**Kick-off: top-loading laboratory autoclave**

Microbiology and teaching laboratories need to sterilise media, glassware, instruments and waste in their own rooms. We will build them a floor-standing, top-loading steam autoclave, 300 a year.

**Chamber and cycles**
- At least 120 litres. It takes the customers' round baskets, 360 mm in diameter, stacked 550 mm high, 25 kg in all.
- Cycles at 121 and 134 °C in saturated steam. Empty, from water at 20 °C to 121 °C within 45 minutes.
- The pressure vessel follows EN 13445.

**Place**
- It rolls through an 800 mm doorway and stands in a bay 800 mm wide and 950 mm deep, under a shelf at 1,900 mm.
- Loads are lifted over an edge no higher than 1,200 mm.
- At most 250 kg, ready to run but unloaded.
- The room offers a 400 V three-phase supply fused at 16 A and a vented drain at floor level. There is no water pipe.
- Spilt media and daily wiping are normal.

**Use**
- One person works it. No push or pull on the lid above 100 N, and the open lid stays up by itself.
- The cycle is set and read standing.
- People lean on the top: allow 500 N anywhere along its edge.
- Cabinet and lid surfaces stay below 60 °C.

**Safety**
- The lid cannot be unlocked above 0.05 bar, even after one fault, nor while a liquid load is above 80 °C.
- After a power failure the load can still be taken out.

**Making**
We have what any builder of steam equipment has: a machine shop, sheet metal and tube work, presses, welding, finishing and assembly. Outside suppliers cast, forge, extrude, spin, and mould plastics and rubber, and they make electronics.

---

## What the steam asks for

Saturated steam at 134 °C stands at about 2.0 bar. I set the working limit at 2.4 bar (138 °C) and the safety valve at 2.7 bar. The lid sees pressure at most out to the seal groove's inner edge, radius 243 mm. At 2.7 bar that is 0.27 × π × 243² = 50 kN. Holding the lid, and proving that it is held, shapes the rest.

## Chamber and lid: options weighed

| Choice | Taken | Rejected, and why |
|---|---|---|
| Bore | 454 mm | 400 mm leaves 20 mm round a 360 mm basket, less than the probes and guides need. 500 mm raises the thrust by 21 % |
| Steam | Heater in the chamber's own water | A separate boiler is a second pressure vessel, and still has to be filled by hand |
| Lid movement | Rear hinge with gas struts | Swung aside, a 636 mm lid leaves the 800 mm bay |
| Lock | Four pins driven by one wheel | A turning bayonet ring of 40 × 45 mm section round the 514 mm flange weighs about 25 kg. Two pins would carry 25 kN each |
| Seal | Lip pressed on by steam | A solid 11 mm ring needs about 5 kN at only 0.3 MPa before any steam helps |

The chamber is 869 mm deep and holds about 136 L. The load plate leaves 645 mm below the rim. Ramped guides on its three rests leave a 404 mm circle; the probes and the safety valve's boss stay just outside it.

## Holding 50 kN

The thrust runs from dome to ring, ribs, guides, pins, lugs and flange. Each pin takes 12.5 kN. It bridges a 4 mm gap between guide and lug and bears on 13 mm of the lug at full diameter. The lever from the guide's mouth to the middle of that bearing is 10.5 mm, so an 18 mm pin bends at 12,500 × 10.5 / 565 = 232 MPa. That calls for hardened 17-4PH. The lug's net section, (42 − 18.5) × 15 mm, sees 35 MPa.

The hinge pin lies in slots that let it rise 0.5 mm. From their centred place the locking pins bear after 0.33 mm, so the hinge stays out of the load path.

The dome bulges 24 mm. A flat 4 mm plate clamped at the same edge would reach about 420 MPa at 2.4 bar; the dome's membrane stress is 0.24 × 771 / (2 × 4) = 23 MPa.

## Locking, and refusing to unlock

A self-locking actuator turns the wheel 65°. Four 152 mm links on 45 mm cranks push the pins out 31.6 mm and finish at dead centre, so the pins cannot push the wheel back. Withdrawn, the noses clear the lugs by 3.6 mm.

Against opening under pressure there are three separate barriers:
- A pressure switch cuts the unlocking circuit at 0.02 bar.
- At 0.03 bar a diaphragm bolt rises behind the wheel's catch arm. Turned back against it, the wheel moves 11°, which draws the pins only 1.1 mm.
- The pins end in 9 mm noses. Going back, the front pair holds the lid's front 4.75 mm up in the 18.5 mm eyes. The gasket's lip follows only 2.4 mm, so leftover steam escapes first.

After a power failure the vent opens, the bolt drops, and a hexagon key through the cover's rear wall winds the actuator back.

## A 36 kg lid for one hand

Shut, two struts give 2 × 336 N × 0.179 m = 120 Nm against about 102 Nm of lid. The unlocked lid should rise far enough to grip while the struts are fresh; for when they weaken, the cover needs a handle. At 80° they give 37 Nm against about 18 Nm, and the lid stays up.

## Heat, water and drains

Water (27.5 kg) and roughly 75 kg of steel need 15.4 MJ to reach 121 °C. 7.5 kW does that in 34 minutes, plus venting; 5 kW would take 51. The heater draws 7,500 / (√3 × 400) = 10.8 A.

The lower water electrode sits 12 mm above the elements. Vent and drain join at the rear in one hose. The safety valve has its own pipe, with nothing in it that can be shut.

## Pieces and processes at 300 a year

Laser cutting, bending, spinning and turning need little tooling. Only the cover and the gasket justify a mould.

| Pieces | Material | Process, and what it asks |
|---|---|---|
| Shell | 316L, 3 mm | Rolled, seam welded; seam clear of the ports |
| Bottom, dome | 316L, 3 and 4 mm | Spun; one wall, easy curves |
| Flange, lid ring | 316L | Turned rings; sealing faces finished after welding |
| Lugs, hinge parts | 316L, 15 mm | Laser cut; bores reamed or milled after welding |
| Ribs, guides | 316L | Rolled strip; bar reamed after welding |
| Locking and hinge pins | 17-4PH | Turned, hardened, ground |
| Wheel, links | 304 | Laser cut, pivots reamed |
| Pipes | 316L, 15 × 1 | Two straight, two bent at three diameters |
| Gasket | Silicone | Moulded |
| Base, frame | S235 | Bent sheet and sawn tube, welded, powder coated |
| Panels | DC01, 1.2 mm | Laser cut, bent, powder coated |
| Deck, lid tray | 304 | Laser cut, bent |
| Slot collars | 304 | Strip, bent and welded to the deck |
| Cover | ABS, 3 mm | Vacuum formed; 3° draft |
| Lagging | Glass-fibre felt | Cut and wrapped |

Bought: heater, valves, probes, pressure switch and bolt, actuator, struts, touchscreen, switchgear, gauge, emergency stop and castors.

## Order of assembly

1. Weld vessel, lid and frame; pressure-test the vessel.
2. Bolt on the castors. Lag the vessel and fit its heater, probes, valves and pipes.
3. Lower the vessel into the frame. Push the drain unit on from the rear.
4. Fit the switchgear and lay the cabinet's wiring, then fit the deck, gasket and load plate.
5. Build the lock on the lid, add its tray, pin the lid to the hinge, and fit struts and cover.
6. Connect and screw on the panels. Test earthing and interlocks, and run a cycle.

## Check against the brief

- **Chamber and baskets:** met; 136 L, 404 mm between guides, 645 mm high.
- **25 kg load:** to be tested on the plate and its three rests.
- **121 and 134 °C:** to be tested; the 138 °C limit leaves 4 °C above the hotter cycle, but the cycles and their air removal are to be proved.
- **45 minutes:** to be tested; 34 worked, before venting.
- **EN 13445:** to be tested. The bottom has a standard profile. I estimate 70 to 85 MPa in ribs, dome and upper shell at 2.4 bar, against a hot yield of about 155 MPa. At the safety valve's 2.7 bar that becomes 79 to 96 MPa. The standard's own calculation at that pressure, with openings, welds and repeated cycles, has still to be made.
- **Doorway:** met; 695 mm with the castors turned outward.
- **Bay and shelf:** width and height met; 695 mm wide, about 1,650 mm high with the lid open. Depth not shown: it is about 845 mm from stop button to pulled drain latch, but the hose as drawn swings out to over 1,000 mm. The hose, the safety valve's new one and the mains cable must be led afresh, and whether they can turn in the 105 mm left behind is to be tested.
- **Loading edge:** met; rim 1,033 mm, lug tops 1,096 mm.
- **Mass:** met by estimate; 200 kg with water. Loaded, the castors carry 56 kg each on average, against a rated 150. Rocking on two of them, the machine would put about 112 kg on each, and someone leaning there would take one above its rating, so it needs castors rated 200 kg: 112 + 69 = 181 kg, and a few more when all the wheels trail to one side.
- **Supply and drain:** missed at the safety valve; otherwise met, with 11.5 A including the controls, and one hose for vent and drain. The safety valve blows out under the cabinet, where steam can scald feet; its pipe must run on to the vented drain through a steam hose of its own that cannot kink. The hose's way out has to be worked out: the pipe ends 80 mm above the floor, pointing down, and a hose led straight back from it would foul the castor as that swivels.
- **Lid force:** to be tested; I estimate 83 N to seat it, without the drag of the strut lips that the deck still needs.
- **Lid stays up:** met by the moments above.
- **Set and read standing:** met with the lid shut; the screen's middle is 1,143 mm up and tilted 38°.
- **500 N on the edge:** met for the deck on a level floor; where the machine rocks, missed until it has the stronger castors. The shut lid's ABS cover hides most of the deck, and has yet to be worked for the same 500 N. A side rail sees 88 MPa at mid-span, which it bears. A corner lies outside its castor: with the wheels turned inward, leaning there adds up to 51 × 1.35 = 69 kg to the 64 or so that a front castor carries. Those 133 kg would overload an 80 kg castor, so each is rated 150.
- **60 °C surfaces:** to be tested.
- **Unlocking under pressure or hot:** under pressure to be tested, by motor and by hand key, with each barrier disabled in turn. Hot, missed: the 80 °C limit rests on the load probe and the program, and the hand key bypasses both. The wheel needs a second, sprung bolt, drawn only below 80 °C by a battery-fed circuit with its own load sensor.
- **Power failure:** to be tested with the hand key, the second bolt being drawn by its battery alone.
- **Spills:** missed. A seal, still to be tested, grips the rim. A collar 8 mm high round each of the deck's two strut slots holds back what runs over the deck, but not what falls in, so each slot still needs rubber lips round the strut. How they close behind the strut along the 92 mm that it travels has to be worked out. The lips' drag adds to the lid force, where 17 N are left, and works against the lid's own rise, so both are to be tested with the lips fitted. Spills could follow the lid's two cables to the control board, so each passes the deck in a bushing whose membrane closes round it. Whether that also seals the lock's cable, loose wires in a sleeve, is to be tested. Daily wiping isn't shown either: cover, paint and screen are to be tried with the laboratories' disinfectants.

Trade-offs I accept: the user holds the lid down for up to 5 s while the lock runs. With struts 10 % weak the lid, held by the friction of their seals, no longer starts by itself, and there is no handle; that I don't accept, so the cover needs one. The safety valve's lifting cap is reached only with the rear panel off, and the isolator, the drain lever and the hand key's slot are also at the rear, so the machine is rolled out of its bay to reach them. Two of these cannot stay so: the lifting cap, tried under steam beside live switchgear, needs a pull outside the closed cabinet, and the isolator must move to the front. 27.5 L of water is poured in by hand.

The model that follows has neither of these changes yet, nor the safety valve's steam hose, the second bolt with its circuit and load sensor, the strut slots' lips, the cover's handle or the stronger castors. All of them bear on safety, so it is not released without them.

design.py (build123d, millimetres) builds the pieces and their assembly, and ends with product, the parts list, where each made piece names the folder of its shop programs. Its other words: bodies: what moves as one, the first standing still; joins: how the copies of a body hold; joints: a tree, each at 0 in the pose drawn; stops: copies that meet at the end of a range; loops: pins that close a linkage; followers: pushed along until they touch; springs: their two ends; cables: drawn only; order: each copy with the way it comes from, and how far; show: about six seconds of the product at work; bends: pressed aside as the other moves; carries: the load of its use; yearly: how many are made in a year; spec: the ratings, loads, sizes and flows of such a product; harnesses: wires and cables with their ends, holds and runs, cut to length; fills: oil, gas, sand, potting or vacuum in a vessel, not drawn. Part 1 of 4:

FILE: design.py
"""Top-loading laboratory steam autoclave, 135 L, with a four-pin powered lid lock."""

from functools import cache
from math import asin, atan2, cos, degrees, radians, sin, sqrt, tan

from build123d import *


# Threads: major diameter, pitch, tapping drill
G14, G12, G112 = (13.157, 1.337, 11.8), (20.955, 1.814, 19.1), (47.803, 2.309, 45.25)

# Cabinet; the chamber's axis is x = y = 0
DECK_W, DECK_Z, DECK_T, DECK_SKIRT = 675, 1030, 1.5, 22
FRONT = -305
REAR = 475
DECK_UNDER = DECK_Z - DECK_T
PANEL_T, PANEL_LOW, PANEL_TOP = 1.2, 137, 1007
PANEL_WRAP, PANEL_RETURN = 22, 43
PANEL_FRONT = FRONT + 2 + PANEL_T  # inner face
BASE_W, BASE_Z, BASE_T, BASE_RIM = 640, 100, 3, 135
BASE_BACK = 203  # top of the rear flange
FLOOR_Z = BASE_Z + BASE_T
TUBE, TUBE_WALL, TUBE_R, CROSS_H, RAIL_W = 25, 2, 3, 40, 20  # frame sections
POST_X, POST_FRONT, POST_REAR = 301.5, -282, 455.5
POST_OUT, POST_IN = POST_X + TUBE / 2, POST_X - TUBE / 2
FRAME_Y, FRAME_D = (POST_FRONT + POST_REAR) / 2, POST_REAR - POST_FRONT + TUBE
RAIL_X, RAIL_L, SIDE_X = POST_OUT + RAIL_W / 2, FRAME_D - 8, POST_OUT + RAIL_W
PANEL_REAR = POST_REAR + TUBE / 2  # inner face
BASE_FRONT, BASE_REAR = PANEL_FRONT + PANEL_T, REAR - 1
PANEL_SCREW_Z, PILOT, SCREW_HOLE = (230, 572, 914), 3.8, 6.5  # tapping screws, their pilot hole, and a hole wide enough for a welded frame
CLINCH_HOLE = 5.4  # for self-clinching M4 nuts
TOP_SCREW_Z, KICK_SCREW_X, KICK_SCREW_Z = 999, 203, 125
DECK_STUD_Y = (-200, 380)
CASTOR_X, CASTOR_Y = 280, (-245, 415)
PAD_L, PAD_T, STEM_HOLE = 46, 6, 13  # castor pads
GAUGE_AT, STOP_AT, PLATE_AT = (-148, 869), (273, 779), (-279, 972)
RATING_PLATE = (102, 55, 0.5)

# Vessel
BORE, WALL = 454, 3  # wall
R_IN, R_OUT = BORE / 2, BORE / 2 + WALL
RIM_Z, FLANGE_D = 1033, 514
FLANGE_H = 40
GROOVE_IN, GROOVE_OUT, GROOVE_DEEP = 243, 254, 10
SHELL_LOW, SHELL_TOP = 260, RIM_Z - FLANGE_H
SEAM_AT, SEAM_GAP = 270, 0.2  # the welded seam lies at the front
CROWN_R, KNUCKLE_R, SKIRT_H, FLAT_R = BORE, 46, 8, 25  # torispherical bottom to EN 13445-3
DISH_H = sqrt((CROWN_R - KNUCKLE_R) ** 2 - (R_IN - KNUCKLE_R) ** 2)
BOTTOM_Z = SHELL_LOW - SKIRT_H - (sqrt(CROWN_R**2 - FLAT_R**2) - DISH_H)
HEAVY_T = 15  # plate of the lugs and the hinge
LUG_ANGLES, LUG_W, LUG_EYE, PIN_Z = (45, 135, 225, 315), 42, 18.5, 1075
LUG_R, LUG_TOP = FLANGE_D / 2, PIN_Z + LUG_W / 2
LEG_ANGLES, LEG_W, LEG_T, LEG_TOP, LEG_STUD_R = (25, 155, 205, 335), 50, 4, 320, 265
LEG_X, LEG_Y = LEG_STUD_R * cos(radians(LEG_ANGLES[0])), LEG_STUD_R * sin(radians(LEG_ANGLES[0]))
LEG_Z = FLOOR_Z + TUBE
JACKET_T, JACKET_GAP, JACKET_LOW, JACKET_TOP, BAND_Z = 20, 1, 140, SHELL_TOP - 3, (248, 480, 720)
PLATE_D, PLATE_T, PLATE_Z, PLATE_HOLE = 390, 3, 385, 25  # it lies clear of the hot water
PLATE_RINGS = ((83, 35), (158, 6))  # radius and first angle of six holes
REST_ANGLES, REST_GUIDE = (12, 132, 252), 202  # their ramps lead the plate and the baskets past the probes
REST_LEDGE, REST_DROP, REST_RAMP = 172, 25, (30, 70)
SEAL_T, SEAL_W, SEAL_GRIP = 3, 15, 0.5  # under the deck

# Bosses: outside diameter, length, thread, length of thread
PORT_R, BOSS_PLAY = 257, 0.2
SMALL_BOSS, VENT_BOSS, RELIEF_BOSS = (22, 33, G14, 14), (32, 36, G12, 16), (32, 54, G12, 16)
DRAIN_BOSS, HEATER_BOSS, BOLT_BOSS = (32, 18, G12, 15), (60, 34, G112, 34), (22, 14, G14, 13)
RINGS = {G14: (14.2, 18, 1.5), G112: (48.3, 55, 2)}  # DIN 7603 sealing rings: bore, outside, thickness
TAPER_GAP = 2  # R1/2 fittings seal in the thread, so they can be turned to their pipes; they stand so far off the boss
# Ports: angle round the chamber, height, boss
PORTS = {
    "relief": (138, 930, RELIEF_BOSS), "vent": (54, 920, VENT_BOSS),
    "transmitter": (2, 924, SMALL_BOSS), "load probe": (349, 899, SMALL_BOSS), "gauge": (180, 800, SMALL_BOSS),
    "low water": (119, 332, SMALL_BOSS), "full water": (110, 364, SMALL_BOSS),
    "control": (4, 405, SMALL_BOSS), "record": (355, 405, SMALL_BOSS),
    "switch": (310, 900, SMALL_BOSS), "vacuum": (230, 900, SMALL_BOSS), "heater": (90, 298, HEATER_BOSS),
}
PIPE_D, PIPE_WALL, PIPE_BEND, PIPE_IN, PIPE_LOW = 15, 1, 45, 12, 80
RISER_OUT, RISER_UP, RELIEF_Y = 31, 22, 292  # the elbow that stands the safety valve upright, and where its pipe drops
VALVE_OUT, VALVE_DROP, VALVE_LIFT = 28, 35, 4  # outlet of an angle valve from its seat and its axis
DRAIN_TOP = BOTTOM_Z - DRAIN_BOSS[1]
ELBOW_DROP, ELBOW_REACH = 16, 30
DRAIN_Z = DRAIN_TOP - TAPER_GAP - ELBOW_DROP
NECK, NECK_Z, NECK_L = (20, 1.5), 14, 12  # panel thread of the drain valve and the hose tail
LATCH_R, LATCH_D, LATCH_LIFT = 60, 6, 6  # index pin in the drain's lever
DRAIN_WINDOW, DRAIN_SCREW = 29, 32  # height of the opening behind the drain plate; its screws, beyond the two necks

# Lid, as it lies shut
HINGE_Y, HINGE_Z, HINGE_D, HINGE_W, HINGE_R = 290, 1070, 16, 110, 20
LID_POSE, LID_OPEN = 18.5, 80
LID_Z, RING_D, RING_BORE, RING_T = 1037, 508, 388, 20
RING_TOP = LID_Z + RING_T
DOME_RISE, DOME_TOP, DOME_T = 24, 1068, 4  # thickness
BUSH_OD, BUSH_L, BUSH_FLANGE, BUSH_FLANGE_T = 22, 16, 28, 3
HINGE_PLAY = 0.5  # the hinge pin can rise so far in its slots, so that the locking pins alone take the thrust
ARM_X = HINGE_W / 2 - HEAVY_T - BUSH_FLANGE_T - HINGE_PLAY  # outer face of a hinge arm
CLIP_GROOVE, CLIP_T, CLIP_SLOT, CLIP_END = 12, 1.3, 1.35, 4.5  # DIN 6799 12
GUIDE_W, GUIDE_H, GUIDE_L, GUIDE_R = 40, 45, 44, 253
RIB_IN, RIB_T = 221, 12  # ribs as high as the guides carry the lid's thrust to them
RIB_OUT, RIB_GAP = RIB_IN + RIB_T, 2 * degrees(atan2(GUIDE_W / 2, sqrt(RIB_IN**2 - GUIDE_W**2 / 4)))
PIN_D, PIN_L, PIN_TAIL, PIN_FLAT, PIN_FLAT_L = 18, 98, 10, 6, 22
NOSE_D, NOSE_L, NOSE_EDGE, CONE_L = 9, 6, 1, 9
CRANK, LINK_L, LINK_W, LINK_T, THROW = 45, 152, 18, 9.6, 65  # the links stand at dead centre when locked
WHEEL_D, WHEEL_T, WHEEL_ARM, ARM_ANGLE, HUB_D, HUB_H = 170, 6, 72, -24, 38, 32
BOLT_R, BOLT_ANGLE, BOLT_Z, BOLT_D, BOLT_LIFT = 135, -11, 1059, 8, 6  # any pressure in the chamber lifts this bolt behind the locked wheel's catch
CATCH_ANGLE = -30  # the wheel's catch arm, locked; it has passed the bolt before the locked switches close
WHEEL_TOP = PIN_Z + PIN_FLAT
PIN_HOME = CRANK + LINK_L - PIN_TAIL + PIN_L  # radius of a pin's nose when locked
PIVOT_D, PIVOT_EYE, POST_D, POST_SEAT = 8, 8.1, 16, 16.2  # shoulder screws and their posts
LINK_PIN, STRUT_PIN, RAM_PIN = 10, 12, 20  # lengths of their shoulders
RAM_Z, RAM_R, RAM_ANGLE, RAM_IN, RAM_EYE = 1139, RIB_IN - POST_D / 2, 98, 184, 19  # lock actuator
EDGE = 0.5  # chamfer on turned ends
STRUT_X, STRUT_SLOT = 280, (26, 97, 232)
SLOT_COLLAR = (2, 8)  # wall and height
STRUT_TOP, STRUT_FOOT = (110, RING_TOP + POST_D / 2), (145, 758)
STRUT_L, STRUT_STROKE, STRUT_EYE, STRUT_ROD = 504, 200, 10, 10
ROD_END, PISTON_T = STRUT_L - STRUT_STROKE - 32, 2  # the rod's inner end, from its eye
ROD_SEAL_Z, ROD_SEAL_D, ROD_SEAL_L, ROD_SEAL_GROOVE, ROD_SEAL_LIP, ROD_SEAL_GRIP = 262, 16, 4, 5, 2, 0.4  # in each strut's tube; its lip is squeezed so much a side
STRUT_FACE, RAM_FACE = STRUT_PIN / 2, RAM_Z - RAM_PIN / 2
POST_LENGTHS = {"lid": 64, "rail": SIDE_X - STRUT_X - STRUT_FACE, "ring": RAM_FACE - RING_TOP, "wheel": RAM_FACE - WHEEL_TOP}
BLANKET_T = 12
TRAY_T, TRAY_FRONT, TRAY_STEP, TRAY_REAR, TRAY_WING, TRAY_RIM = 2, -278, 90, 305, 266, 28
TRAY_CUT, TRAY_PLAY = (125, 235), 0.1  # corner left open for the cables; room under the cover
TAB_Y = TRAY_CUT[1] + 1.5 * TRAY_T  # the tab that the cables are tied to
TRAY_SCREW_R, TRAY_SCREW_ANGLES = 285, (4, 68, 112, 176, 240, 300)
TRAY_LUG = (60, 24, 6)
WINDOW_W, WINDOW_R = 52, 280
COVER_W, COVER_LOW, COVER_T, COVER_EDGE, DRAFT, POD_X = 636, 1038, 3, 16, 3, 66
# Side outlines of the cover and its screen pod: y, z, radius
COVER_SIDE = ((-287, COVER_LOW, 0), (-283.5, 1102, 30), (-100, 1183, 400), (303, 1165, 30), (310, COVER_LOW, 0))
POD_SIDE = ((-298, COVER_LOW, 0), (-295, 1095, 18), (-162, 1198, 24), (305, 1187, 30), (313, COVER_LOW, 0))
COVER_VALLEY = 5  # blend between the cover and its pod
COVER_SCREW_Y, COVER_SCREW_Z = (-220, 50), 1073
COVER_OPENING = (296, RING_TOP + 2, HINGE_W / 2 + 7, 1100)  # half width and height, then the hinge's notch
COVER_HEEL = 40  # its rear corners are cut back at this angle, to swing clear of the deck
KEY_SLOT = (-33, RAM_Z)  # a hexagon key through this slot winds the lock back by hand
COVER_VENT, COVER_VENTS = (60, 8), [KEY_SLOT, *((x, z) for x in range(-240, 241, 80) for z in (1112, 1126))]  # in the rear wall
SCREEN_X, SCREEN_UP, SCREEN_W, SCREEN_H, SCREEN_T = 192, 79, 204, 140, 8
SCREEN_CUT, SCREEN_SCREWS = (172, 116), (188, 100)
SWITCH_ANGLES, SWITCH_PRESS, SWITCH_SET, BRACKET_T = LUG_ANGLES[2:], 1.8, 1.5, 2  # at both front lugs; each switch is set in slots, so far either way
SWITCH_SIZE, SWITCH_HOLES, SWITCH_TIP = (27.8, 15.9, 10.3), ((-11.1, 5.15), (11.1, -5.15)), (6.3, 10.75)  # V3
CABLE_X, CABLE_Y, CABLE_Z = (140, 175), 258, 1100  # where the lid's two cables leave the deck, and the height of their ties

# Switchgear behind the vessel
GEAR_Y, GEAR_T, GEAR_LOW, GEAR_TOP, GEAR_SCREW_Z = 325, 2, 350, 890, (380, 860)
GEAR_PLAY, ROOF_W, ROOF_L, ROOF_FALL = 0.3, 140, 70, 6  # room between the posts; a drip roof over the heater's head
DIN_Z, DIN_L, DIN_SCREW_X = 500, 500, (-235, 135, 235)
# Rail devices: place along x, width, height, depth, height of the front, depth of the shoulders
DIN = {"earth": (-220, 25, 47.7, 42, 33, 31.5), "isolator": (-160, 71.2, 85, 68, 45, 44), "breaker": (-75, 71.2, 85, 68, 45, 44),
       "contactor": (0, 45, 85, 97, 51, 68), "relay": (75, 54, 110, 103, 70, 80), "supply": (185, 40, 125, 113, 110, 100)}
# The isolator's detent: two sprung balls bear on a four-pointed star on its shaft
STAR_Z, STAR_T, STAR_ROOT, STAR_TIP, STAR_ROUND, STAR_ROOM = 65, 7, 4.5, 9, 1, 16.4
BALL_D, DETENT_PLAY, DETENT_TRAVEL = 8, 0.1, 3.5
COIL_WIRE, COIL_D, COIL_FREE, COIL_FITTED = 0.8, 6.3, 23, 16  # DIN 2098
STAR_X = STAR_TIP * cos(radians(45))
BALL_R = STAR_ROOT + BALL_D / 2 / cos(atan2(STAR_X - STAR_ROOT, STAR_X))
COIL_SEAT = sqrt(BALL_D**2 - (COIL_D - COIL_WIRE) ** 2) / 2  # from a ball's centre to its spring
BOARD_AT, BOARD_W, BOARD_H, BOARD_T, BOARD_HOLES, STANDOFF = (130, 750), 130, 90, 1.6, (120, 80), 10
GLAND_AT, EARTH_AT, BOND_Z = (-200, 165), ((-150, 400), (-60, 390)), 240  # the supply's earth stud, and one for the panels' leads
# The board's sockets, with the pins of each unit in turn. Stop, shut switches, locked switches and cut-out lie in series with the
# contactor's coil; the lock is fed from behind the shut switches, and the vent from behind the locked switches.
PT100S = {name: (f"PT{k}", "GND", f"PT{k}_HI", f"PT{k}_LO") for k, name in enumerate(("control", "record", "load probe"), 1)}  # four-wire
SOCKETS = {
    "J1": {"supply": ("24V_IN", "GND")},
    "J2": {"coil": ("CHAIN4", "COIL"), "heat": ("+24V", "HEAT"), "cut-out": ("CHAIN3", "CHAIN4"), "low water": ("LOW", "GND"), "full water": ("FULL", "GND")},
    "J3": {"stop": ("+24V", "CHAIN1"), "switch": ("CHAIN1", "SAFE"), "transmitter": ("+24V", "LOOP"), "vent": ("CHAIN3", "VENT"), **PT100S},
    "J4": {"actuator": ("LOCK", "UNLOCK"), "shut": ("CHAIN1", "CHAIN2"), "locked": ("CHAIN2", "CHAIN3")},
    "J5": {"screen": ("+24V", "GND"), "data": ("A", "B")},
}
LOOM_HOLE = (245, 745)
TIES = {"p1": (-190, 375), "p2": (-90, 375), "p3": (0, 375), "p4": (90, 375), "c1": (40, 665), "c2": (-265, 610), "c3": (-265, 400),
        "data": (CABLE_X[0], 872), "lock": (CABLE_X[1], 872)}
MOUNT_H, RAIL_MOUNT_Y = 4.5, (240, 40, -130)
TRAY_MOUNTS = ((275, -50, 0), (298, 60, 0), (298, -120, 0), (90, -260, 90), (-90, -260, 90))  # x, y, turn
VENT_SLOTS, VENT_SLOT_Z = (60, 5, 7, 6), (300, 900)  # length, width, columns, rows

UP = (Align.CENTER, Align.CENTER, Align.MIN)
DOWN = (Align.CENTER, Align.CENTER, Align.MAX)
SIDES = (-1, 1)
FLIP = Rot(180, 0, 0)


def polar(r, angle):
    return r * cos(radians(angle)), r * sin(radians(angle))


def facing(origin, z_dir, x_dir):
    return Location(Plane(origin, x_dir, z_dir))


def on_front(x, z, y=PANEL_FRONT - PANEL_T):
    return facing((x, y, z), (0, -1, 0), (1, 0, 0))


def on_rear(x, z, y=PANEL_REAR + PANEL_T):
    return facing((x, y, z), (0, 1, 0), (-1, 0, 0))


def on_side(side, x, y, z):
    return facing((x, y, z), (side, 0, 0), (0, side, 0))


def radial(angle, r, z):
    """z points away from the chamber's axis, y up."""
    return Rot(0, 0, angle) * on_side(1, r, 0, z)


def seat(name):
    """The face of a boss."""
    return radial(PORTS[name][0], PORT_R, PORTS[name][1])


def port(name):
    """The shoulder of the fitting in it."""
    size = PORTS[name][2][2]
    return seat(name) * Pos(0, 0, RINGS[size][2] if size in RINGS else TAPER_GAP)


LID = Pos(0, HINGE_Y, HINGE_Z) * Rot(-LID_POSE, 0, 0) * Pos(0, -HINGE_Y, -HINGE_Z)
CRANK_X, CRANK_Y = polar(CRANK, THROW)
PIN_JOINT = CRANK_X + sqrt(LINK_L**2 - CRANK_Y**2)
PIN_STROKE = CRANK + LINK_L - PIN_JOINT
WHEEL = LID * Pos(0, 0, WHEEL_TOP - WHEEL_T) * Rot(0, 0, THROW)
LINKS = [LID * Rot(0, 0, a) * Pos(CRANK_X, CRANK_Y, WHEEL_TOP + (LINK_PIN - LINK_T) / 2) * Rot(0, 0, -degrees(asin(CRANK_Y / LINK_L))) for a in LUG_ANGLES]
PINS = [LID * radial(a, PIN_JOINT - PIN_TAIL, PIN_Z) for a in LUG_ANGLES]
RAM_FOOT = Vector(*polar(RAM_R, RAM_ANGLE), RAM_Z)
RAM_FREE, RAM_HOME = (Vector(*polar(WHEEL_ARM, ARM_ANGLE + turn), RAM_Z) - RAM_FOOT for turn in (THROW, 0))
RAM_STROKE = RAM_HOME.length - RAM_FREE.length
RAM = LID * facing(RAM_FOOT, RAM_FREE, RAM_FREE.cross(Vector(0, 0, 1)))
STRUT_TOPS = [(LID * Pos(s * STRUT_X, *STRUT_TOP)).position for s in SIDES]
STRUT_FEET = [Vector(s * STRUT_X, *STRUT_FOOT) for s in SIDES]
STRUT_WAY = (STRUT_TOPS[0] - STRUT_FEET[0]).normalized()
LID_SWITCH = Location(Plane((LUG_R + HEAVY_T / 2 + SWITCH_TIP[0], -SWITCH_SIZE[2] / 2, LUG_TOP - SWITCH_PRESS + SWITCH_TIP[1]), (-1, 0, 0), (0, -1, 0))) * Pos(0, 0, -SWITCH_SIZE[2])
PIN_SWITCH = Location(Plane((PIN_HOME - SWITCH_PRESS + SWITCH_TIP[1], -SWITCH_SIZE[2] / 2, PIN_Z + SWITCH_TIP[0]), (0, 0, -1), (0, 1, 0)))
SWITCHES = [LID * Rot(0, 0, a) * place for a in SWITCH_ANGLES for place in (LID_SWITCH, PIN_SWITCH)]
BOLT_SEAT = LID * Pos(*polar(BOLT_R, BOLT_ANGLE), BOLT_Z)
BOLT = BOLT_SEAT * Pos(0, 0, RINGS[G14][2])
POD_SLOPE = degrees(atan2(POD_SIDE[2][1] - POD_SIDE[1][1], POD_SIDE[2][0] - POD_SIDE[1][0]))
SCREEN = Pos(SCREEN_X, *POD_SIDE[1][:2]) * Rot(POD_SLOPE, 0, 0) * Pos(0, SCREEN_UP, 0)
COVER_SCREWS = [on_side(s, s * COVER_W / 2, y, COVER_LOW) * Rot(-DRAFT, 0, 0) * Pos(0, COVER_SCREW_Z - COVER_LOW, 0) for s in SIDES for y in COVER_SCREW_Y]
TRAY_SCREWS = [Rot(0, 0, a) * Pos(TRAY_SCREW_R, 0, RING_TOP) for a in TRAY_SCREW_ANGLES]
ARM_FACES = [on_side(s, s * ARM_X, HINGE_Y, HINGE_Z) for s in SIDES]
BOARD = on_rear(*BOARD_AT, GEAR_Y + STANDOFF)
BOARD_SCREWS = GridLocations(*BOARD_HOLES, 2, 2).local_locations
DEVICE = {name: on_rear(sizes[0], DIN_Z, GEAR_Y + GEAR_T + 2) for name, sizes in DIN.items()}
DETENTS = [DEVICE["isolator"] * radial(a, BALL_R, STAR_Z) for a in (0, 180)]
CASTORS = [Pos(s * CASTOR_X, y, BASE_Z) * Rot(0, 0, 90) for y in CASTOR_Y for s in SIDES]
LEG_STUDS = [(s * LEG_X, t * LEG_Y) for s in SIDES for t in SIDES]
VENT_OUTLET = Pos((port("vent") * Pos(0, -VALVE_DROP, VALVE_OUT)).position)
SAFETY_VALVE = Pos((port("relief") * Pos(0, RISER_UP + TAPER_GAP, RISER_OUT)).position) * Rot(0, 0, 180)
RELIEF_MOUTH = Pos(SAFETY_VALVE.position.X, RELIEF_Y, PIPE_LOW)
# The drain and the vent join behind the drain plate, and leave by the blue hose for the building's vented drain
TAIL_X, DRAIN_Y = VENT_OUTLET.position.X, BASE_REAR - NECK_Z
DRAIN_SEAT, DRAIN_PLATE = Pos(0, 0, DRAIN_TOP) * FLIP, on_rear(TAIL_X / 2, DRAIN_Z, BASE_REAR)
DRAIN_VALVE, HOSE_TAIL = on_rear(0, DRAIN_Z, DRAIN_Y) * Rot(0, 0, 180), on_rear(TAIL_X, DRAIN_Z, DRAIN_Y)
BASE_HOLES = [*(on_front(s * KICK_SCREW_X, KICK_SCREW_Z, BASE_FRONT) for s in SIDES), *(DRAIN_PLATE * Pos(s * (TAIL_X / 2 + DRAIN_SCREW), 0) for s in SIDES)]
GAUGE, STOP = on_front(*GAUGE_AT), on_front(*STOP_AT)


# Shapes that several pieces share

def folded(plane, points, t, start, end):
    """Sheet along a middle line, bent to an inside radius of one thickness, from start to end along the plane's normal."""
    with BuildPart() as sheet:
        with BuildSketch(plane.offset(start)):
            with BuildLine():
                FilletPolyline(*points, radius=1.5 * t)
            trace(line_width=t)
        extrude(amount=end - start)
    return sheet.part


def square_tube(w, h, length):
    with BuildPart() as tube:
        with BuildSketch():
            RectangleRounded(w, h, TUBE_R)
            RectangleRounded(w - 2 * TUBE_WALL, h - 2 * TUBE_WALL, TUBE_R - TUBE_WALL, mode=Mode.SUBTRACT)
        extrude(amount=length)
    return tube.part


def turned(*outline):
    """A solid about z from its outline of (r, z)."""
    with BuildPart() as body:
        with BuildSketch(Plane.XZ):
            with BuildLine():
                Polyline(*outline, close=True)
            make_face()
        revolve()
    return body.part


def stack(z, *steps, bore=0):
    """Steps along z: (diameter, height), or (across flats, height, 6) for a hexagon."""
    with BuildPart() as body:
        for size, height, *sides in steps:
            with BuildSketch(Plane.XY.offset(z)):
                RegularPolygon(size / 2, sides[0], major_radius=False) if sides else Circle(size / 2)
                if bore:
                    Circle(bore / 2, mode=Mode.SUBTRACT)
            extrude(amount=height)
            z += height
    return body.part


def wrap(inner, t, low, top, seam_at, gap, windows=()):
    """A rolled sheet; its windows are (angle, z, width, height)."""
    with BuildPart() as sheet:
        with BuildSketch(Plane.XY.offset(low)):
            Circle(inner + t)
            Circle(inner, mode=Mode.SUBTRACT)
            add(sector(seam_at, gap), mode=Mode.SUBTRACT)
        extrude(amount=top - low)
        for angle, z, width, height in windows:
            with BuildSketch(Plane.XY.offset(z)):
                add(sector(angle, width))
            extrude(amount=height / 2, both=True, mode=Mode.SUBTRACT)
    return sheet.part


def sector(angle, width):
    """A wedge from the chamber's axis, so wide on the shell."""
    with BuildSketch(mode=Mode.PRIVATE) as wedge:
        Polygon((0, 0), *(polar(2 * R_OUT, angle + s * degrees(width / 2 / R_OUT)) for s in SIDES), align=None)
    return wedge.sketch


def rim_outline(out):
    """The flange with its lugs and hinge base, so much larger all round."""
    with BuildSketch(mode=Mode.PRIVATE) as outline:
        Circle(FLANGE_D / 2 + out)
        with PolarLocations(LUG_R, len(LUG_ANGLES), LUG_ANGLES[0]):
            RectangleRounded(2 * (HEAVY_T + out), LUG_W + 2 * out, max(out, 1))
        with Locations((0, HINGE_Y - 10)):
            RectangleRounded(HINGE_W + 2 * out, 80 + 2 * out, max(out, 1))
    return outline.sketch


# Frame and cabinet

def make_base():
    x, z = (BASE_W - BASE_T) / 2, BASE_Z + BASE_T / 2
    front, rear = BASE_FRONT + BASE_T / 2, BASE_REAR - BASE_T / 2
    with BuildPart() as base:
        add(folded(Plane.XZ, [(-x, BASE_RIM), (-x, z), (x, z), (x, BASE_RIM)], BASE_T, 2 * BASE_T - BASE_REAR, -BASE_FRONT - 2 * BASE_T))
        add(folded(Plane.YZ, [(front, BASE_RIM), (front, z), (rear, z), (rear, BASE_BACK)], BASE_T, -POST_OUT, POST_OUT))
        with BuildSketch(Plane.XY.offset(BASE_Z)):
            for d, places in ((STEM_HOLE, [tuple(c.position)[:2] for c in CASTORS]), (22, [tuple(RELIEF_MOUTH.position)[:2]])):
                with Locations(*places):
                    Circle(d / 2)
        extrude(amount=BASE_T, mode=Mode.SUBTRACT)
        with Locations(*BASE_HOLES):
            Hole(CLINCH_HOLE / 2, BASE_T)
        with BuildSketch(Plane.XZ.offset(-BASE_REAR)):
            with Locations(GLAND_AT):
                Circle(25.2 / 2)
            with Locations((TAIL_X / 2, DRAIN_Z)):
                RectangleRounded(TAIL_X + DRAIN_WINDOW + 4, DRAIN_WINDOW, 3)
        extrude(amount=BASE_T, mode=Mode.SUBTRACT)
    return base.part


def make_base_rail():  # carries the vessel's legs
    return square_tube(TUBE, TUBE, RAIL_L)


def make_castor_pad():  # leads a knock on the castor into the base rail
    with BuildPart() as pad:
        with BuildSketch():
            RectangleRounded(PAD_L, 2 * (CASTOR_X - LEG_X) - TUBE, 3)
            Circle(STEM_HOLE / 2, mode=Mode.SUBTRACT)
        extrude(amount=PAD_T)
    return pad.part


def make_drain_plate():  # carries the drain valve and the hose tail
    with BuildPart() as plate:
        with BuildSketch():
            RectangleRounded(TAIL_X + 2 * DRAIN_SCREW + 24, DRAIN_WINDOW + 14, 5)
            for d, pitch in ((NECK[0] + 0.5, TAIL_X), (4.5, TAIL_X + 2 * DRAIN_SCREW)):
                with GridLocations(pitch, 0, 2, 1):
                    Circle(d / 2, mode=Mode.SUBTRACT)
            with Locations((TAIL_X / 2 - LATCH_R, 0)):
                Circle((LATCH_D + 1) / 2, mode=Mode.SUBTRACT)
        extrude(amount=BASE_T)
    return plate.part


def make_front_post():
    with BuildPart() as post:
        add(square_tube(TUBE, TUBE, DECK_UNDER - FLOOR_Z))
        with Locations(*(on_front(0, z - FLOOR_Z, -TUBE / 2) for z in PANEL_SCREW_Z)):
            Hole(PILOT / 2, TUBE_WALL)
    return post.part


def make_rear_post():
    with BuildPart() as post:
        add(make_front_post())
        with Locations(*(on_side(1, 0, 0, z - FLOOR_Z) for z in GEAR_SCREW_Z)):
            Hole(PILOT / 2)
    return post.part


def make_cross_rail():
    with BuildPart() as rail:
        add(square_tube(TUBE, CROSS_H, 2 * POST_IN))
        with Locations(on_side(-1, -TUBE / 2, TOP_SCREW_Z - DECK_UNDER + CROSS_H / 2, POST_IN)):
            Hole(PILOT / 2, TUBE_WALL)
    return rail.part


def make_top_rail():
    with BuildPart() as rail:
        add(square_tube(RAIL_W, TUBE, RAIL_L))
        with Locations(*(on_rear(0, RAIL_L / 2 - FRAME_Y + y, TUBE / 2) for y in DECK_STUD_Y)):
            Hole(9.5 / 2)
    return rail.part


def make_strut_rail():
    with BuildPart() as rail:
        add(square_tube(RAIL_W, TUBE, RAIL_L))
        with Locations(on_side(1, 0, 0, RAIL_L / 2 - FRAME_Y + STRUT_FOOT[0])):
            Hole(POST_SEAT / 2)
    return rail.part


def make_deck():
    x, z, low = (DECK_W - DECK_T) / 2, -DECK_T / 2, -DECK_SKIRT
    front, rear = FRONT + DECK_T / 2, REAR - DECK_T / 2
    slot_w, slot_from, slot_to = STRUT_SLOT
    with BuildPart() as deck:
        add(folded(Plane.XZ, [(-x, low), (-x, z), (x, z), (x, low)], DECK_T, 2 * DECK_T - REAR, -FRONT - 2 * DECK_T))
        add(folded(Plane.YZ, [(front, low), (front, z), (rear, z), (rear, low)], DECK_T, 2 * DECK_T - DECK_W / 2, DECK_W / 2 - 2 * DECK_T))
        with BuildSketch():
            add(rim_outline(1.5))
            with Locations(*((s * STRUT_X, (slot_from + slot_to) / 2) for s in SIDES)):
                SlotOverall(slot_to - slot_from, slot_w, rotation=90)
            with Locations(*((x, CABLE_Y) for x in CABLE_X)):
                Circle(16 / 2)
        extrude(amount=-DECK_T, mode=Mode.SUBTRACT)
    return deck.part


def make_slot_collar():  # keeps what runs over the deck out of a strut's slot
    slot_w, slot_from, slot_to = STRUT_SLOT
    wall, height = SLOT_COLLAR
    with BuildPart() as collar:
        with BuildSketch():
            SlotOverall(slot_to - slot_from + 2 * wall, slot_w + 2 * wall, rotation=90)
            SlotOverall(slot_to - slot_from, slot_w, rotation=90, mode=Mode.SUBTRACT)
        extrude(amount=height)
    return collar.part


def make_deck_seal():  # its edge grips the rim, so that spills stay out of the cabinet
    with BuildPart() as seal:
        with BuildSketch():
            add(rim_outline(SEAL_W))
            add(rim_outline(-SEAL_GRIP), mode=Mode.SUBTRACT)
        extrude(amount=SEAL_T)
    return seal.part


def end_panel(low):
    """Its outer face is y = 0; its edges wrap the side panels."""
    x, y = SIDE_X + 1.5 * PANEL_T + 0.2, PANEL_T / 2
    return folded(Plane.XY, [(-x, PANEL_WRAP), (-x, y), (x, y), (x, PANEL_WRAP)], PANEL_T, low, PANEL_TOP)


def make_front_panel():
    with BuildPart() as panel:
        add(end_panel(PANEL_LOW))
        for d, place in ((101, GAUGE_AT), (22.3, STOP_AT), (SCREW_HOLE, (0, TOP_SCREW_Z))):
            with Locations(on_front(*place, 0)):
                Hole(d / 2, PANEL_T)
    return panel.part


def make_rear_panel():
    length, width, columns, rows = VENT_SLOTS
    with BuildPart() as panel:
        add(end_panel(BASE_BACK + 2))
        with BuildSketch(Plane.XZ):
            with Locations(*((s * POST_X, z) for s in SIDES for z in PANEL_SCREW_Z), (0, TOP_SCREW_Z)):
                Circle(SCREW_HOLE / 2)
            with Locations((-DIN["isolator"][0], DIN_Z)):
                Circle(46 / 2)
            with Locations(*((0, z) for z in VENT_SLOT_Z)), GridLocations(length + 12, 3 * width, columns, rows):
                SlotOverall(length, width)
        extrude(amount=-PANEL_T, mode=Mode.SUBTRACT)
    return panel.part


def make_side_panel():  # screwed at the front; its rear lip stands beside the post, under the rear panel's edge
    x, front, rear = SIDE_X + PANEL_T / 2, POST_FRONT - (TUBE + PANEL_T) / 2, FRAME_Y + RAIL_L / 2 + 1 + PANEL_T / 2
    with BuildPart() as panel:
        add(folded(Plane.XY, [(SIDE_X + PANEL_T - PANEL_RETURN, front), (x, front), (x, rear), (POST_OUT + 0.5, rear)], PANEL_T, PANEL_LOW, PANEL_TOP))
        with Locations(*(on_front(POST_X, z, front) for z in PANEL_SCREW_Z)):
            Hole(SCREW_HOLE / 2, PANEL_T)
    return panel.part


def make_kick_plate():
    with BuildPart() as plate:
        with BuildSketch():
            with Locations((0, 5)):
                Rectangle(BASE_W, 50)
            with GridLocations(2 * KICK_SCREW_X, 0, 2, 1):
                Circle(5 / 2, mode=Mode.SUBTRACT)
        extrude(amount=PANEL_T)
    return plate.part


def make_rating_plate():
    with BuildPart() as plate:
        with BuildSketch():
            RectangleRounded(*RATING_PLATE[:2], 4)
        extrude(amount=RATING_PLATE[2])
    return plate.part


def make_gear_plate():
    x, y, end = POST_IN - GEAR_PLAY - GEAR_T / 2, GEAR_T / 2, POST_REAR + 10 - GEAR_Y
    eaves = GEAR_LOW - 2 * GEAR_T
    with BuildPart() as plate:
        add(folded(Plane.XY, [(-x, end), (-x, y), (x, y), (x, end)], GEAR_T, GEAR_LOW, GEAR_TOP))
        add(folded(Plane.YZ, [(y, GEAR_LOW + 10), (y, eaves), (y - ROOF_L, eaves + ROOF_FALL)], GEAR_T, -ROOF_W / 2, ROOF_W / 2))
        with Locations(*(on_side(1, 0, POST_REAR - GEAR_Y, z) for z in GEAR_SCREW_Z)):
            Hole(SCREW_HOLE / 2)
        with BuildSketch(Plane.XZ):
            with Locations(*((x, DIN_Z) for x in DIN_SCREW_X)):
                Circle(PILOT / 2)
            with Locations(BOARD_AT), Locations(*BOARD_SCREWS):
                Circle(4.2 / 2)
            with Locations(LOOM_HOLE):
                Circle(25 / 2)
            with Locations(*TIES.values()), PolarLocations(7, 4):
                Circle(5.5 / 2)
        extrude(amount=-GEAR_T, mode=Mode.SUBTRACT)
    return plate.part


def make_control_board():
    with BuildPart() as board:
        with BuildSketch():
            Rectangle(BOARD_W, BOARD_H)
            with Locations(*BOARD_SCREWS):
                Circle(3.2 / 2, mode=Mode.SUBTRACT)
        extrude(amount=BOARD_T)
    return board.part


# Vessel

def make_shell():
    with BuildPart() as shell:
        add(wrap(R_IN, WALL, SHELL_LOW, SHELL_TOP, SEAM_AT, SEAM_GAP))
        for name, (_, _, sizes) in PORTS.items():
            with Locations(seat(name)):
                Cylinder((sizes[0] + BOSS_PLAY) / 2, 50, align=DOWN, mode=Mode.SUBTRACT)
    return shell.part


JACKET_WINDOWS = [*((angle, z, sizes[0] + 4, sizes[0] + 4) for angle, z, sizes in PORTS.values()),
                  *((angle, JACKET_LOW, LEG_W + 4, 2 * (LEG_TOP + 2 - JACKET_LOW)) for angle in LEG_ANGLES)]
JACKET = (R_OUT, JACKET_T, JACKET_LOW, JACKET_TOP, SEAM_AT, JACKET_GAP, JACKET_WINDOWS)


def make_jacket():  # glass-fibre needle felt; it hangs below the bottom as a skirt
    return wrap(*JACKET)


def dish_line(out):
    """The bottom's section, from its centre hole to its rim, so far outside its inner face."""
    centre = sqrt(CROWN_R**2 - FLAT_R**2)
    slope = degrees(asin((R_IN - KNUCKLE_R) / (CROWN_R - KNUCKLE_R)))
    flat = (sqrt((CROWN_R + out) ** 2 - (centre + out) ** 2), -out)
    knuckle = Vector(*polar(CROWN_R + out, slope - 90)) + (0, centre)
    with BuildLine() as line:
        Line(((DRAIN_BOSS[0] + BOSS_PLAY) / 2, -out), flat)
        RadiusArc(flat, knuckle, -CROWN_R - out)
        RadiusArc(knuckle, (R_IN + out, centre - DISH_H), -KNUCKLE_R - out)
        Line((R_IN + out, centre - DISH_H), (R_IN + out, SHELL_LOW - BOTTOM_Z))
    return line.wire()


def dome_line(out):
    """The lid dome's section, crown down, from its middle to its rim."""
    rim = RING_BORE / 2
    radius = (rim**2 - FLAT_R**2) / (2 * DOME_RISE)
    centre = sqrt(radius**2 - FLAT_R**2)
    flat = (sqrt((radius + out) ** 2 - (centre + out) ** 2), -out)
    with BuildLine() as line:
        Line((0, -out), flat)
        RadiusArc(flat, Vector(*polar(radius + out, degrees(asin(rim / (radius + DOME_T))) - 90)) + (0, centre), -radius - out)
    return line.wire()


def spun(section, t):
    inner, outer = section(0), section(t)
    with BuildPart() as piece:
        with BuildSketch(Plane.XZ):
            with BuildLine():
                add([inner, outer])
                Line(inner @ 0, outer @ 0)
                Line(inner @ 1, outer @ 1)
            make_face()
        revolve()
    return piece.part


def make_bottom():
    return spun(dish_line, WALL)


GROOVE = ((GROOVE_IN, 2), (GROOVE_IN, -GROOVE_DEEP), (GROOVE_OUT, -GROOVE_DEEP), (GROOVE_OUT, 2))


def make_flange():
    with BuildPart() as flange:
        Cylinder(FLANGE_D / 2, FLANGE_H, align=DOWN)
        Hole(R_IN)
        add(turned(*GROOVE), mode=Mode.SUBTRACT)
    return flange.part


# The gasket's foot grips its groove; steam under the lip presses it on the lid
FOOT_IN, FOOT_OUT, FOOT_DEEP, LIP_R = GROOVE_IN - 1.2, GROOVE_OUT + 1.2, 6.8, 231
GASKET_FACE = ((FOOT_OUT + 0.5, 2.5), (GROOVE_OUT - 1, 3.5), (GROOVE_IN + 1, 3.6), (LIP_R, 6.4), (LIP_R, 4.6))
GASKET_BACK = ((FOOT_IN - 0.5, 1.3), (FOOT_IN - 0.5, 0), (FOOT_IN, 0), (FOOT_IN, -FOOT_DEEP), (FOOT_OUT, -FOOT_DEEP), (FOOT_OUT, 0), (FOOT_OUT + 0.5, 0))


def make_gasket():
    return turned(*GASKET_FACE, *GASKET_BACK)


def make_lug():
    with BuildPart() as lug:
        with BuildSketch():
            Circle(LUG_W / 2)
            Rectangle(LUG_W, PIN_Z - SHELL_TOP, align=(Align.CENTER, Align.MAX))
            Circle(LUG_EYE / 2, mode=Mode.SUBTRACT)
        extrude(amount=HEAVY_T)
    return lug.part


def make_hinge_base():
    with BuildPart() as base:
        with BuildSketch():
            with Locations((0, -10)):
                Rectangle(HINGE_W, 80)
            with Locations((0, -HINGE_Y)):
                Circle(FLANGE_D / 2, mode=Mode.SUBTRACT)
        extrude(amount=HEAVY_T)
    return base.part


def make_hinge_cheek():
    with BuildPart() as cheek:
        with BuildSketch():
            Circle(HINGE_R)
            with Locations((0, RIM_Z - HINGE_Z)):
                Rectangle(2 * HINGE_R, HINGE_Z - RIM_Z, align=(Align.CENTER, Align.MIN))
            with Locations((0, HINGE_PLAY / 2)):
                SlotCenterToCenter(HINGE_PLAY, HINGE_D, rotation=90, mode=Mode.SUBTRACT)
        extrude(amount=HEAVY_T)
    return cheek.part


def clip_end(r, z):
    """A pin's outline from an E-clip's groove at z to its end."""
    return [(r, z), (CLIP_GROOVE / 2, z), (CLIP_GROOVE / 2, z + CLIP_SLOT), (r, z + CLIP_SLOT), (r, z + CLIP_END - EDGE), (r - EDGE, z + CLIP_END), (0, z + CLIP_END)]


JOURNAL_R = HINGE_D / 2 - 0.025
HINGE_CLIP = HINGE_W / 2 + HINGE_PLAY


def make_hinge_pin():
    end = clip_end(JOURNAL_R, HINGE_CLIP)
    return turned(*((r, -z) for r, z in reversed(end)), *end)


def make_leg():
    with BuildPart() as leg:
        r, z = R_OUT + LEG_T / 2, LEG_T / 2
        add(folded(Plane.XZ, [(r, LEG_TOP - LEG_Z), (r, z), (LEG_STUD_R + 15, z)], LEG_T, -LEG_W / 2, LEG_W / 2))
        with Locations((LEG_STUD_R, 0, 0)):
            Hole(12 / 2)
    return leg.part


def boss(d, length, thread, deep):
    """A weld socket, tapped from its face at z = 0."""
    with BuildPart() as socket:
        Cylinder(d / 2, length, align=DOWN)
        chamfer(socket.edges().filter_by(GeomType.CIRCLE), EDGE)
        Hole(thread[2] / 2)
        Hole(thread[0] / 2, deep)
    return socket.part


def make_small_boss():  # G1/4
    return boss(*SMALL_BOSS)


def make_vent_boss():  # Rp1/2
    return boss(*VENT_BOSS)


def make_relief_boss():  # Rp1/2; it stands proud inside, so that no load can cover it
    return boss(*RELIEF_BOSS)


def make_drain_boss():  # Rp1/2
    return boss(*DRAIN_BOSS)


def make_heater_boss():  # G1 1/2
    return boss(*HEATER_BOSS)


def make_bolt_boss():  # G1/4
    return boss(*BOLT_BOSS)


def make_plate_rest():
    wall = sqrt(R_IN**2 - HEAVY_T**2 / 4)
    with BuildPart() as rest:
        with BuildSketch():
            Polygon((wall, -REST_DROP), (wall, REST_RAMP[1]), (wall - 2, REST_RAMP[1]), (REST_GUIDE, REST_RAMP[0]), (REST_GUIDE, 0),
                    (REST_LEDGE, 0), (REST_LEDGE, -REST_DROP / 2), align=None)
        extrude(amount=HEAVY_T)
    return rest.part


def make_load_plate():
    with BuildPart() as plate:
        with BuildSketch():
            Circle(PLATE_D / 2)
            Circle(PLATE_HOLE / 2, mode=Mode.SUBTRACT)
            for r, start in PLATE_RINGS:
                with PolarLocations(r, 6, start):
                    Circle(PLATE_HOLE / 2, mode=Mode.SUBTRACT)
        extrude(amount=PLATE_T)
    return plate.part


PIPE_SEAT = VALVE_DROP - PIPE_IN  # from a fitting's axis to the end of its pipe
DRAIN_PIPE_L, LINK_PIPE_L = DRAIN_Y - PIPE_SEAT - ELBOW_REACH + PIPE_IN, TAIL_X - 2 * PIPE_SEAT
VENT_LEGS = (VENT_OUTLET.position.Z + PIPE_IN - DRAIN_Z, DRAIN_Y - PIPE_SEAT - VENT_OUTLET.position.Y)
RELIEF_LEGS = (SAFETY_VALVE.position.Z + VALVE_OUT - PIPE_LOW, RELIEF_Y - PIPE_SEAT - SAFETY_VALVE.position.Y)


def bent_pipe(drop, reach):
    with BuildPart() as pipe:
        with BuildLine():
            FilletPolyline((0, 0, 0), (0, 0, -drop), (0, reach, -drop), radius=PIPE_BEND)
        with BuildSketch():
            Circle(PIPE_D / 2)
            Circle(PIPE_D / 2 - PIPE_WALL, mode=Mode.SUBTRACT)
        sweep()
    return pipe.part


def make_relief_pipe():
    return bent_pipe(*RELIEF_LEGS)


def make_vent_pipe():
    return bent_pipe(*VENT_LEGS)


def make_drain_pipe():
    return stack(0, (PIPE_D, DRAIN_PIPE_L), bore=PIPE_D - 2 * PIPE_WALL)


def make_link_pipe():
    return stack(0, (PIPE_D, LINK_PIPE_L), bore=PIPE_D - 2 * PIPE_WALL)


# Lid and lock

SEAT = [(edge.X, DOME_TOP - DOME_T - edge.Y - LID_Z) for edge in (dome_line(DOME_T) @ 1, dome_line(0) @ 1)]  # the dome's edge lies on this cone
RING = ((RING_BORE / 2, RING_T), *SEAT, (SEAT[1][0], 0), (RING_D / 2 - 2, 0), (RING_D / 2, 2), (RING_D / 2, RING_T))


def make_lid_ring():
    return turned(*RING)


DOME_PORT = polar(BOLT_R, -BOLT_ANGLE)


def make_dome():
    with BuildPart() as dome:
        add(spun(dome_line, DOME_T))
        with Locations(DOME_PORT):
            Hole((BOLT_BOSS[0] + BOSS_PLAY) / 2)
    return dome.part


def make_lid_rib():
    with BuildPart() as rib:
        with BuildSketch(Plane.XZ):
            with Locations((RIB_IN, 0)):
                Rectangle(RIB_T, GUIDE_H, align=Align.MIN)
        revolve(revolution_arc=360 / len(LUG_ANGLES) - RIB_GAP)
    return rib.part


def make_blanket():  # glass-fibre needle felt between the hot lid and the actuator and screen
    with BuildPart() as blanket:
        with BuildSketch():
            Circle(RIB_OUT)
            Circle(HUB_D / 2 + 3, mode=Mode.SUBTRACT)
            with Locations(polar(RAM_R, RAM_ANGLE)):
                Circle((POST_D - 0.5) / 2, mode=Mode.SUBTRACT)
            with BuildLine(mode=Mode.PRIVATE) as swing:
                CenterArc((0, 0), WHEEL_ARM, ARM_ANGLE, THROW)
            SlotArc(swing.edge(), POST_D + 6, mode=Mode.SUBTRACT)
        extrude(amount=BLANKET_T)
    return blanket.part


LID_POST_ANGLE = degrees(asin(STRUT_TOP[0] / (RIB_OUT + 0.7 * JACKET_T)))
LID_NOTCHES = [(angle, RING_TOP, width, 2 * height) for angles, width, height in (
    (LUG_ANGLES, GUIDE_W + 2, GUIDE_H), (TRAY_SCREW_ANGLES, TRAY_LUG[1] + 2, TRAY_LUG[2] + 1), ((LID_POST_ANGLE, 180 - LID_POST_ANGLE), POST_D + 10, POST_D + 1)) for angle in angles]
LID_JACKET = (RIB_OUT, JACKET_T, RING_TOP, RING_TOP + GUIDE_H + BLANKET_T, 90, 2 * ARM_X + 2, LID_NOTCHES)


def make_lid_jacket():  # the same felt round the ribs, open at the hinge
    return wrap(*LID_JACKET)


def make_hinge_arm():  # its tail lands on the hinge base when the lid is fully open
    foot, nose = RING_TOP - HINGE_Z, sqrt(RIB_OUT**2 - (ARM_X - HEAVY_T) ** 2) - HINGE_Y
    tail = [Vector(reach, RIM_Z - HINGE_Z).rotate(Axis.Z, LID_OPEN) for reach in (8, 24)]
    with BuildPart() as arm:
        with BuildSketch() as side:
            Polygon((nose, foot), (-30, foot), (-12, -HINGE_R), (10, -HINGE_R), *tail, (10, HINGE_R), (nose, HINGE_R), align=None)
            fillet([v for v in side.vertices() if abs(v.Y) == HINGE_R and v.X > -HINGE_R], 10)
            Circle(BUSH_OD / 2, mode=Mode.SUBTRACT)
        extrude(amount=HEAVY_T)
    return arm.part


def make_pin_guide():
    with BuildPart() as guide:
        with Locations((0, RING_TOP + GUIDE_H / 2 - PIN_Z, 0)):
            Box(GUIDE_W, GUIDE_H, GUIDE_L, align=DOWN)
        Hole(PIN_D / 2)
    return guide.part


PIN_R = PIN_D / 2 - 0.04
PIN = ((0, 0), (PIN_R - EDGE, 0), (PIN_R, EDGE), (PIN_R, PIN_L - NOSE_L - CONE_L), (NOSE_D / 2, PIN_L - NOSE_L),
       (NOSE_D / 2, PIN_L - NOSE_EDGE), (NOSE_D / 2 - NOSE_EDGE, PIN_L), (0, PIN_L))


def make_locking_pin():  # its cone draws the lid down; going back, its thin nose holds the lid ajar, off the gasket, before it lets go
    with BuildPart() as pin:
        add(turned(*PIN))
        with Locations((0, PIN_FLAT, 0)):
            Box(PIN_D, PIN_D, PIN_FLAT_L, align=(Align.CENTER, Align.MIN, Align.MIN), mode=Mode.SUBTRACT)
        with Locations(on_front(0, PIN_TAIL, 0)):
            Hole(6 / 2)
    return pin.part


def make_link(t=LINK_T):
    with BuildPart() as link:
        with BuildSketch():
            SlotCenterPoint((LINK_L / 2, 0), (0, 0), LINK_W)
            with Locations((0, 0), (LINK_L, 0)):
                Circle(PIVOT_EYE / 2, mode=Mode.SUBTRACT)
        extrude(amount=t)
    return link.part


def make_lock_wheel():
    with BuildPart() as wheel:
        with BuildSketch():
            Circle(WHEEL_D / 2)
            SlotCenterPoint(polar(BOLT_R / 2, CATCH_ANGLE), (0, 0), 3.5 * BOLT_D)
            Circle(BUSH_OD / 2, mode=Mode.SUBTRACT)
            with PolarLocations(CRANK, len(LUG_ANGLES), LUG_ANGLES[0]):
                Circle(6 / 2, mode=Mode.SUBTRACT)
        extrude(amount=WHEEL_T)
    return wheel.part


def make_wheel_boss():  # sets the wheel's two bushes apart, against the actuator's tilt
    with BuildPart() as hub:
        Cylinder(HUB_D / 2, HUB_H, align=UP)
        chamfer(hub.edges().filter_by(GeomType.CIRCLE), EDGE)
        Hole(BUSH_OD / 2)
    return hub.part

COLLAR_D, COLLAR_H = 40, WHEEL_TOP - WHEEL_T - BUSH_FLANGE_T - DOME_TOP
WHEEL_CLIP = WHEEL_TOP + HUB_H + BUSH_FLANGE_T + 0.4 - DOME_TOP
SPINDLE = ((0, 0), (COLLAR_D / 2, 0), (COLLAR_D / 2, COLLAR_H), (JOURNAL_R, COLLAR_H), *clip_end(JOURNAL_R, WHEEL_CLIP))


def make_spindle():
    return turned(*SPINDLE)


POST_TAP, POST_DRILL = 13, 17


def pivot_post(length):
    """Takes a shoulder screw in its face at z = 0."""
    with BuildPart() as post:
        Cylinder(POST_D / 2, length, align=DOWN)
        chamfer(post.edges().filter_by(GeomType.CIRCLE), EDGE)
        Hole(5 / 2, POST_DRILL)
        Hole(6 / 2, POST_TAP)
    return post.part


def make_lid_post():
    return pivot_post(POST_LENGTHS["lid"])


def make_rail_post():
    return pivot_post(POST_LENGTHS["rail"])


def make_ring_post():
    return pivot_post(POST_LENGTHS["ring"])


def make_wheel_post():
    return pivot_post(POST_LENGTHS["wheel"])


def make_tray_lug():
    length, width, t = TRAY_LUG
    with BuildPart() as lug:
        with BuildSketch():
            with Locations((10 - length / 2, 0)):
                RectangleRounded(length, width, 3)
            Circle(5 / 2, mode=Mode.SUBTRACT)
        extrude(amount=t)
    return lug.part


def make_lid_tray():
    lean, z = tan(radians(DRAFT)), RING_TOP - TRAY_T / 2
    x = COVER_W / 2 - (z - COVER_LOW) * lean - (COVER_T + TRAY_PLAY + TRAY_T / 2) / cos(radians(DRAFT))
    flat = x - 1.5 * TRAY_T * tan(radians(90 + DRAFT) / 2)
    front, top = TRAY_FRONT + TRAY_T / 2, z + TRAY_RIM
    with BuildPart() as tray:
        add(folded(Plane.XZ, [(TRAY_RIM * lean - x, top), (-x, z), (x, z), (x - TRAY_RIM * lean, top)], TRAY_T, -TRAY_STEP, -TRAY_FRONT - COVER_EDGE))
        add(folded(Plane.YZ, [(front, top), (front, z), (0, z)], TRAY_T, COVER_EDGE - flat, flat - COVER_EDGE))
        with BuildSketch(Plane.XY.offset(RING_TOP)):
            Polygon((-TRAY_WING, 0), (TRAY_WING, 0), (TRAY_WING, TRAY_CUT[1]), TRAY_CUT, (TRAY_CUT[0], TRAY_REAR), (-TRAY_WING, TRAY_REAR), align=None)
        extrude(amount=-TRAY_T)
        add(folded(Plane.YZ, [(TAB_Y - 10, z), (TAB_Y, z), (TAB_Y, CABLE_Z)], TRAY_T, CABLE_X[0] - 10, CABLE_X[1] + 10))
        with BuildSketch(Plane.XZ.offset(-TAB_Y)):
            with Locations(*((x, CABLE_Z - 6) for x in CABLE_X)):
                SlotOverall(10, 4)
        extrude(amount=TRAY_T, both=True, mode=Mode.SUBTRACT)
        with BuildSketch(Plane.XY.offset(RING_TOP)):
            Circle(RING_D / 2 + 1)
            with PolarLocations(RING_D / 2, len(LUG_ANGLES), LUG_ANGLES[0]):
                RectangleRounded(2 * WINDOW_R - RING_D, WINDOW_W, 2)
            with Locations((0, HINGE_Y)):
                Rectangle(HINGE_W + 6, 100)
            with Locations(*(polar(TRAY_SCREW_R, a) for a in TRAY_SCREW_ANGLES)):
                Circle(5.5 / 2)
        extrude(amount=-TRAY_T, mode=Mode.SUBTRACT)
        with Locations(*COVER_SCREWS):
            Hole(CLINCH_HOLE / 2, 10)
    return tray.part


def make_switch_bracket():  # holds the lid-shut switch over a lug and the locked switch before its eye
    y, z = -(SWITCH_SIZE[2] + BRACKET_T) / 2, RING_TOP + BRACKET_T / 2
    inner, outer, neck, low, high = PIN_HOME + 2, PIN_HOME + 22, LUG_R + HEAVY_T + 4, LUG_TOP + 2, LUG_TOP + 22
    with BuildPart() as bracket:
        add(folded(Plane.YZ, [(y - 25, z), (y, z), (y, PIN_Z)], BRACKET_T, inner, outer))
        with BuildSketch(Plane.XZ.offset(-y)):
            Polygon((inner, PIN_Z), (outer, PIN_Z), (outer, low), (inner, high), (LUG_R - 1, high), (LUG_R - 1, low), (neck, low), (neck, PIN_Z + 15), (inner, PIN_Z + 7), align=None)
        extrude(amount=BRACKET_T / 2, both=True)
        with BuildSketch(LID_SWITCH, PIN_SWITCH), Locations(*SWITCH_HOLES):
            SlotCenterToCenter(2 * SWITCH_SET, 3.2, rotation=90)
        extrude(amount=SWITCH_SIZE[2] + BRACKET_T, both=True, mode=Mode.SUBTRACT)
    return bracket.part
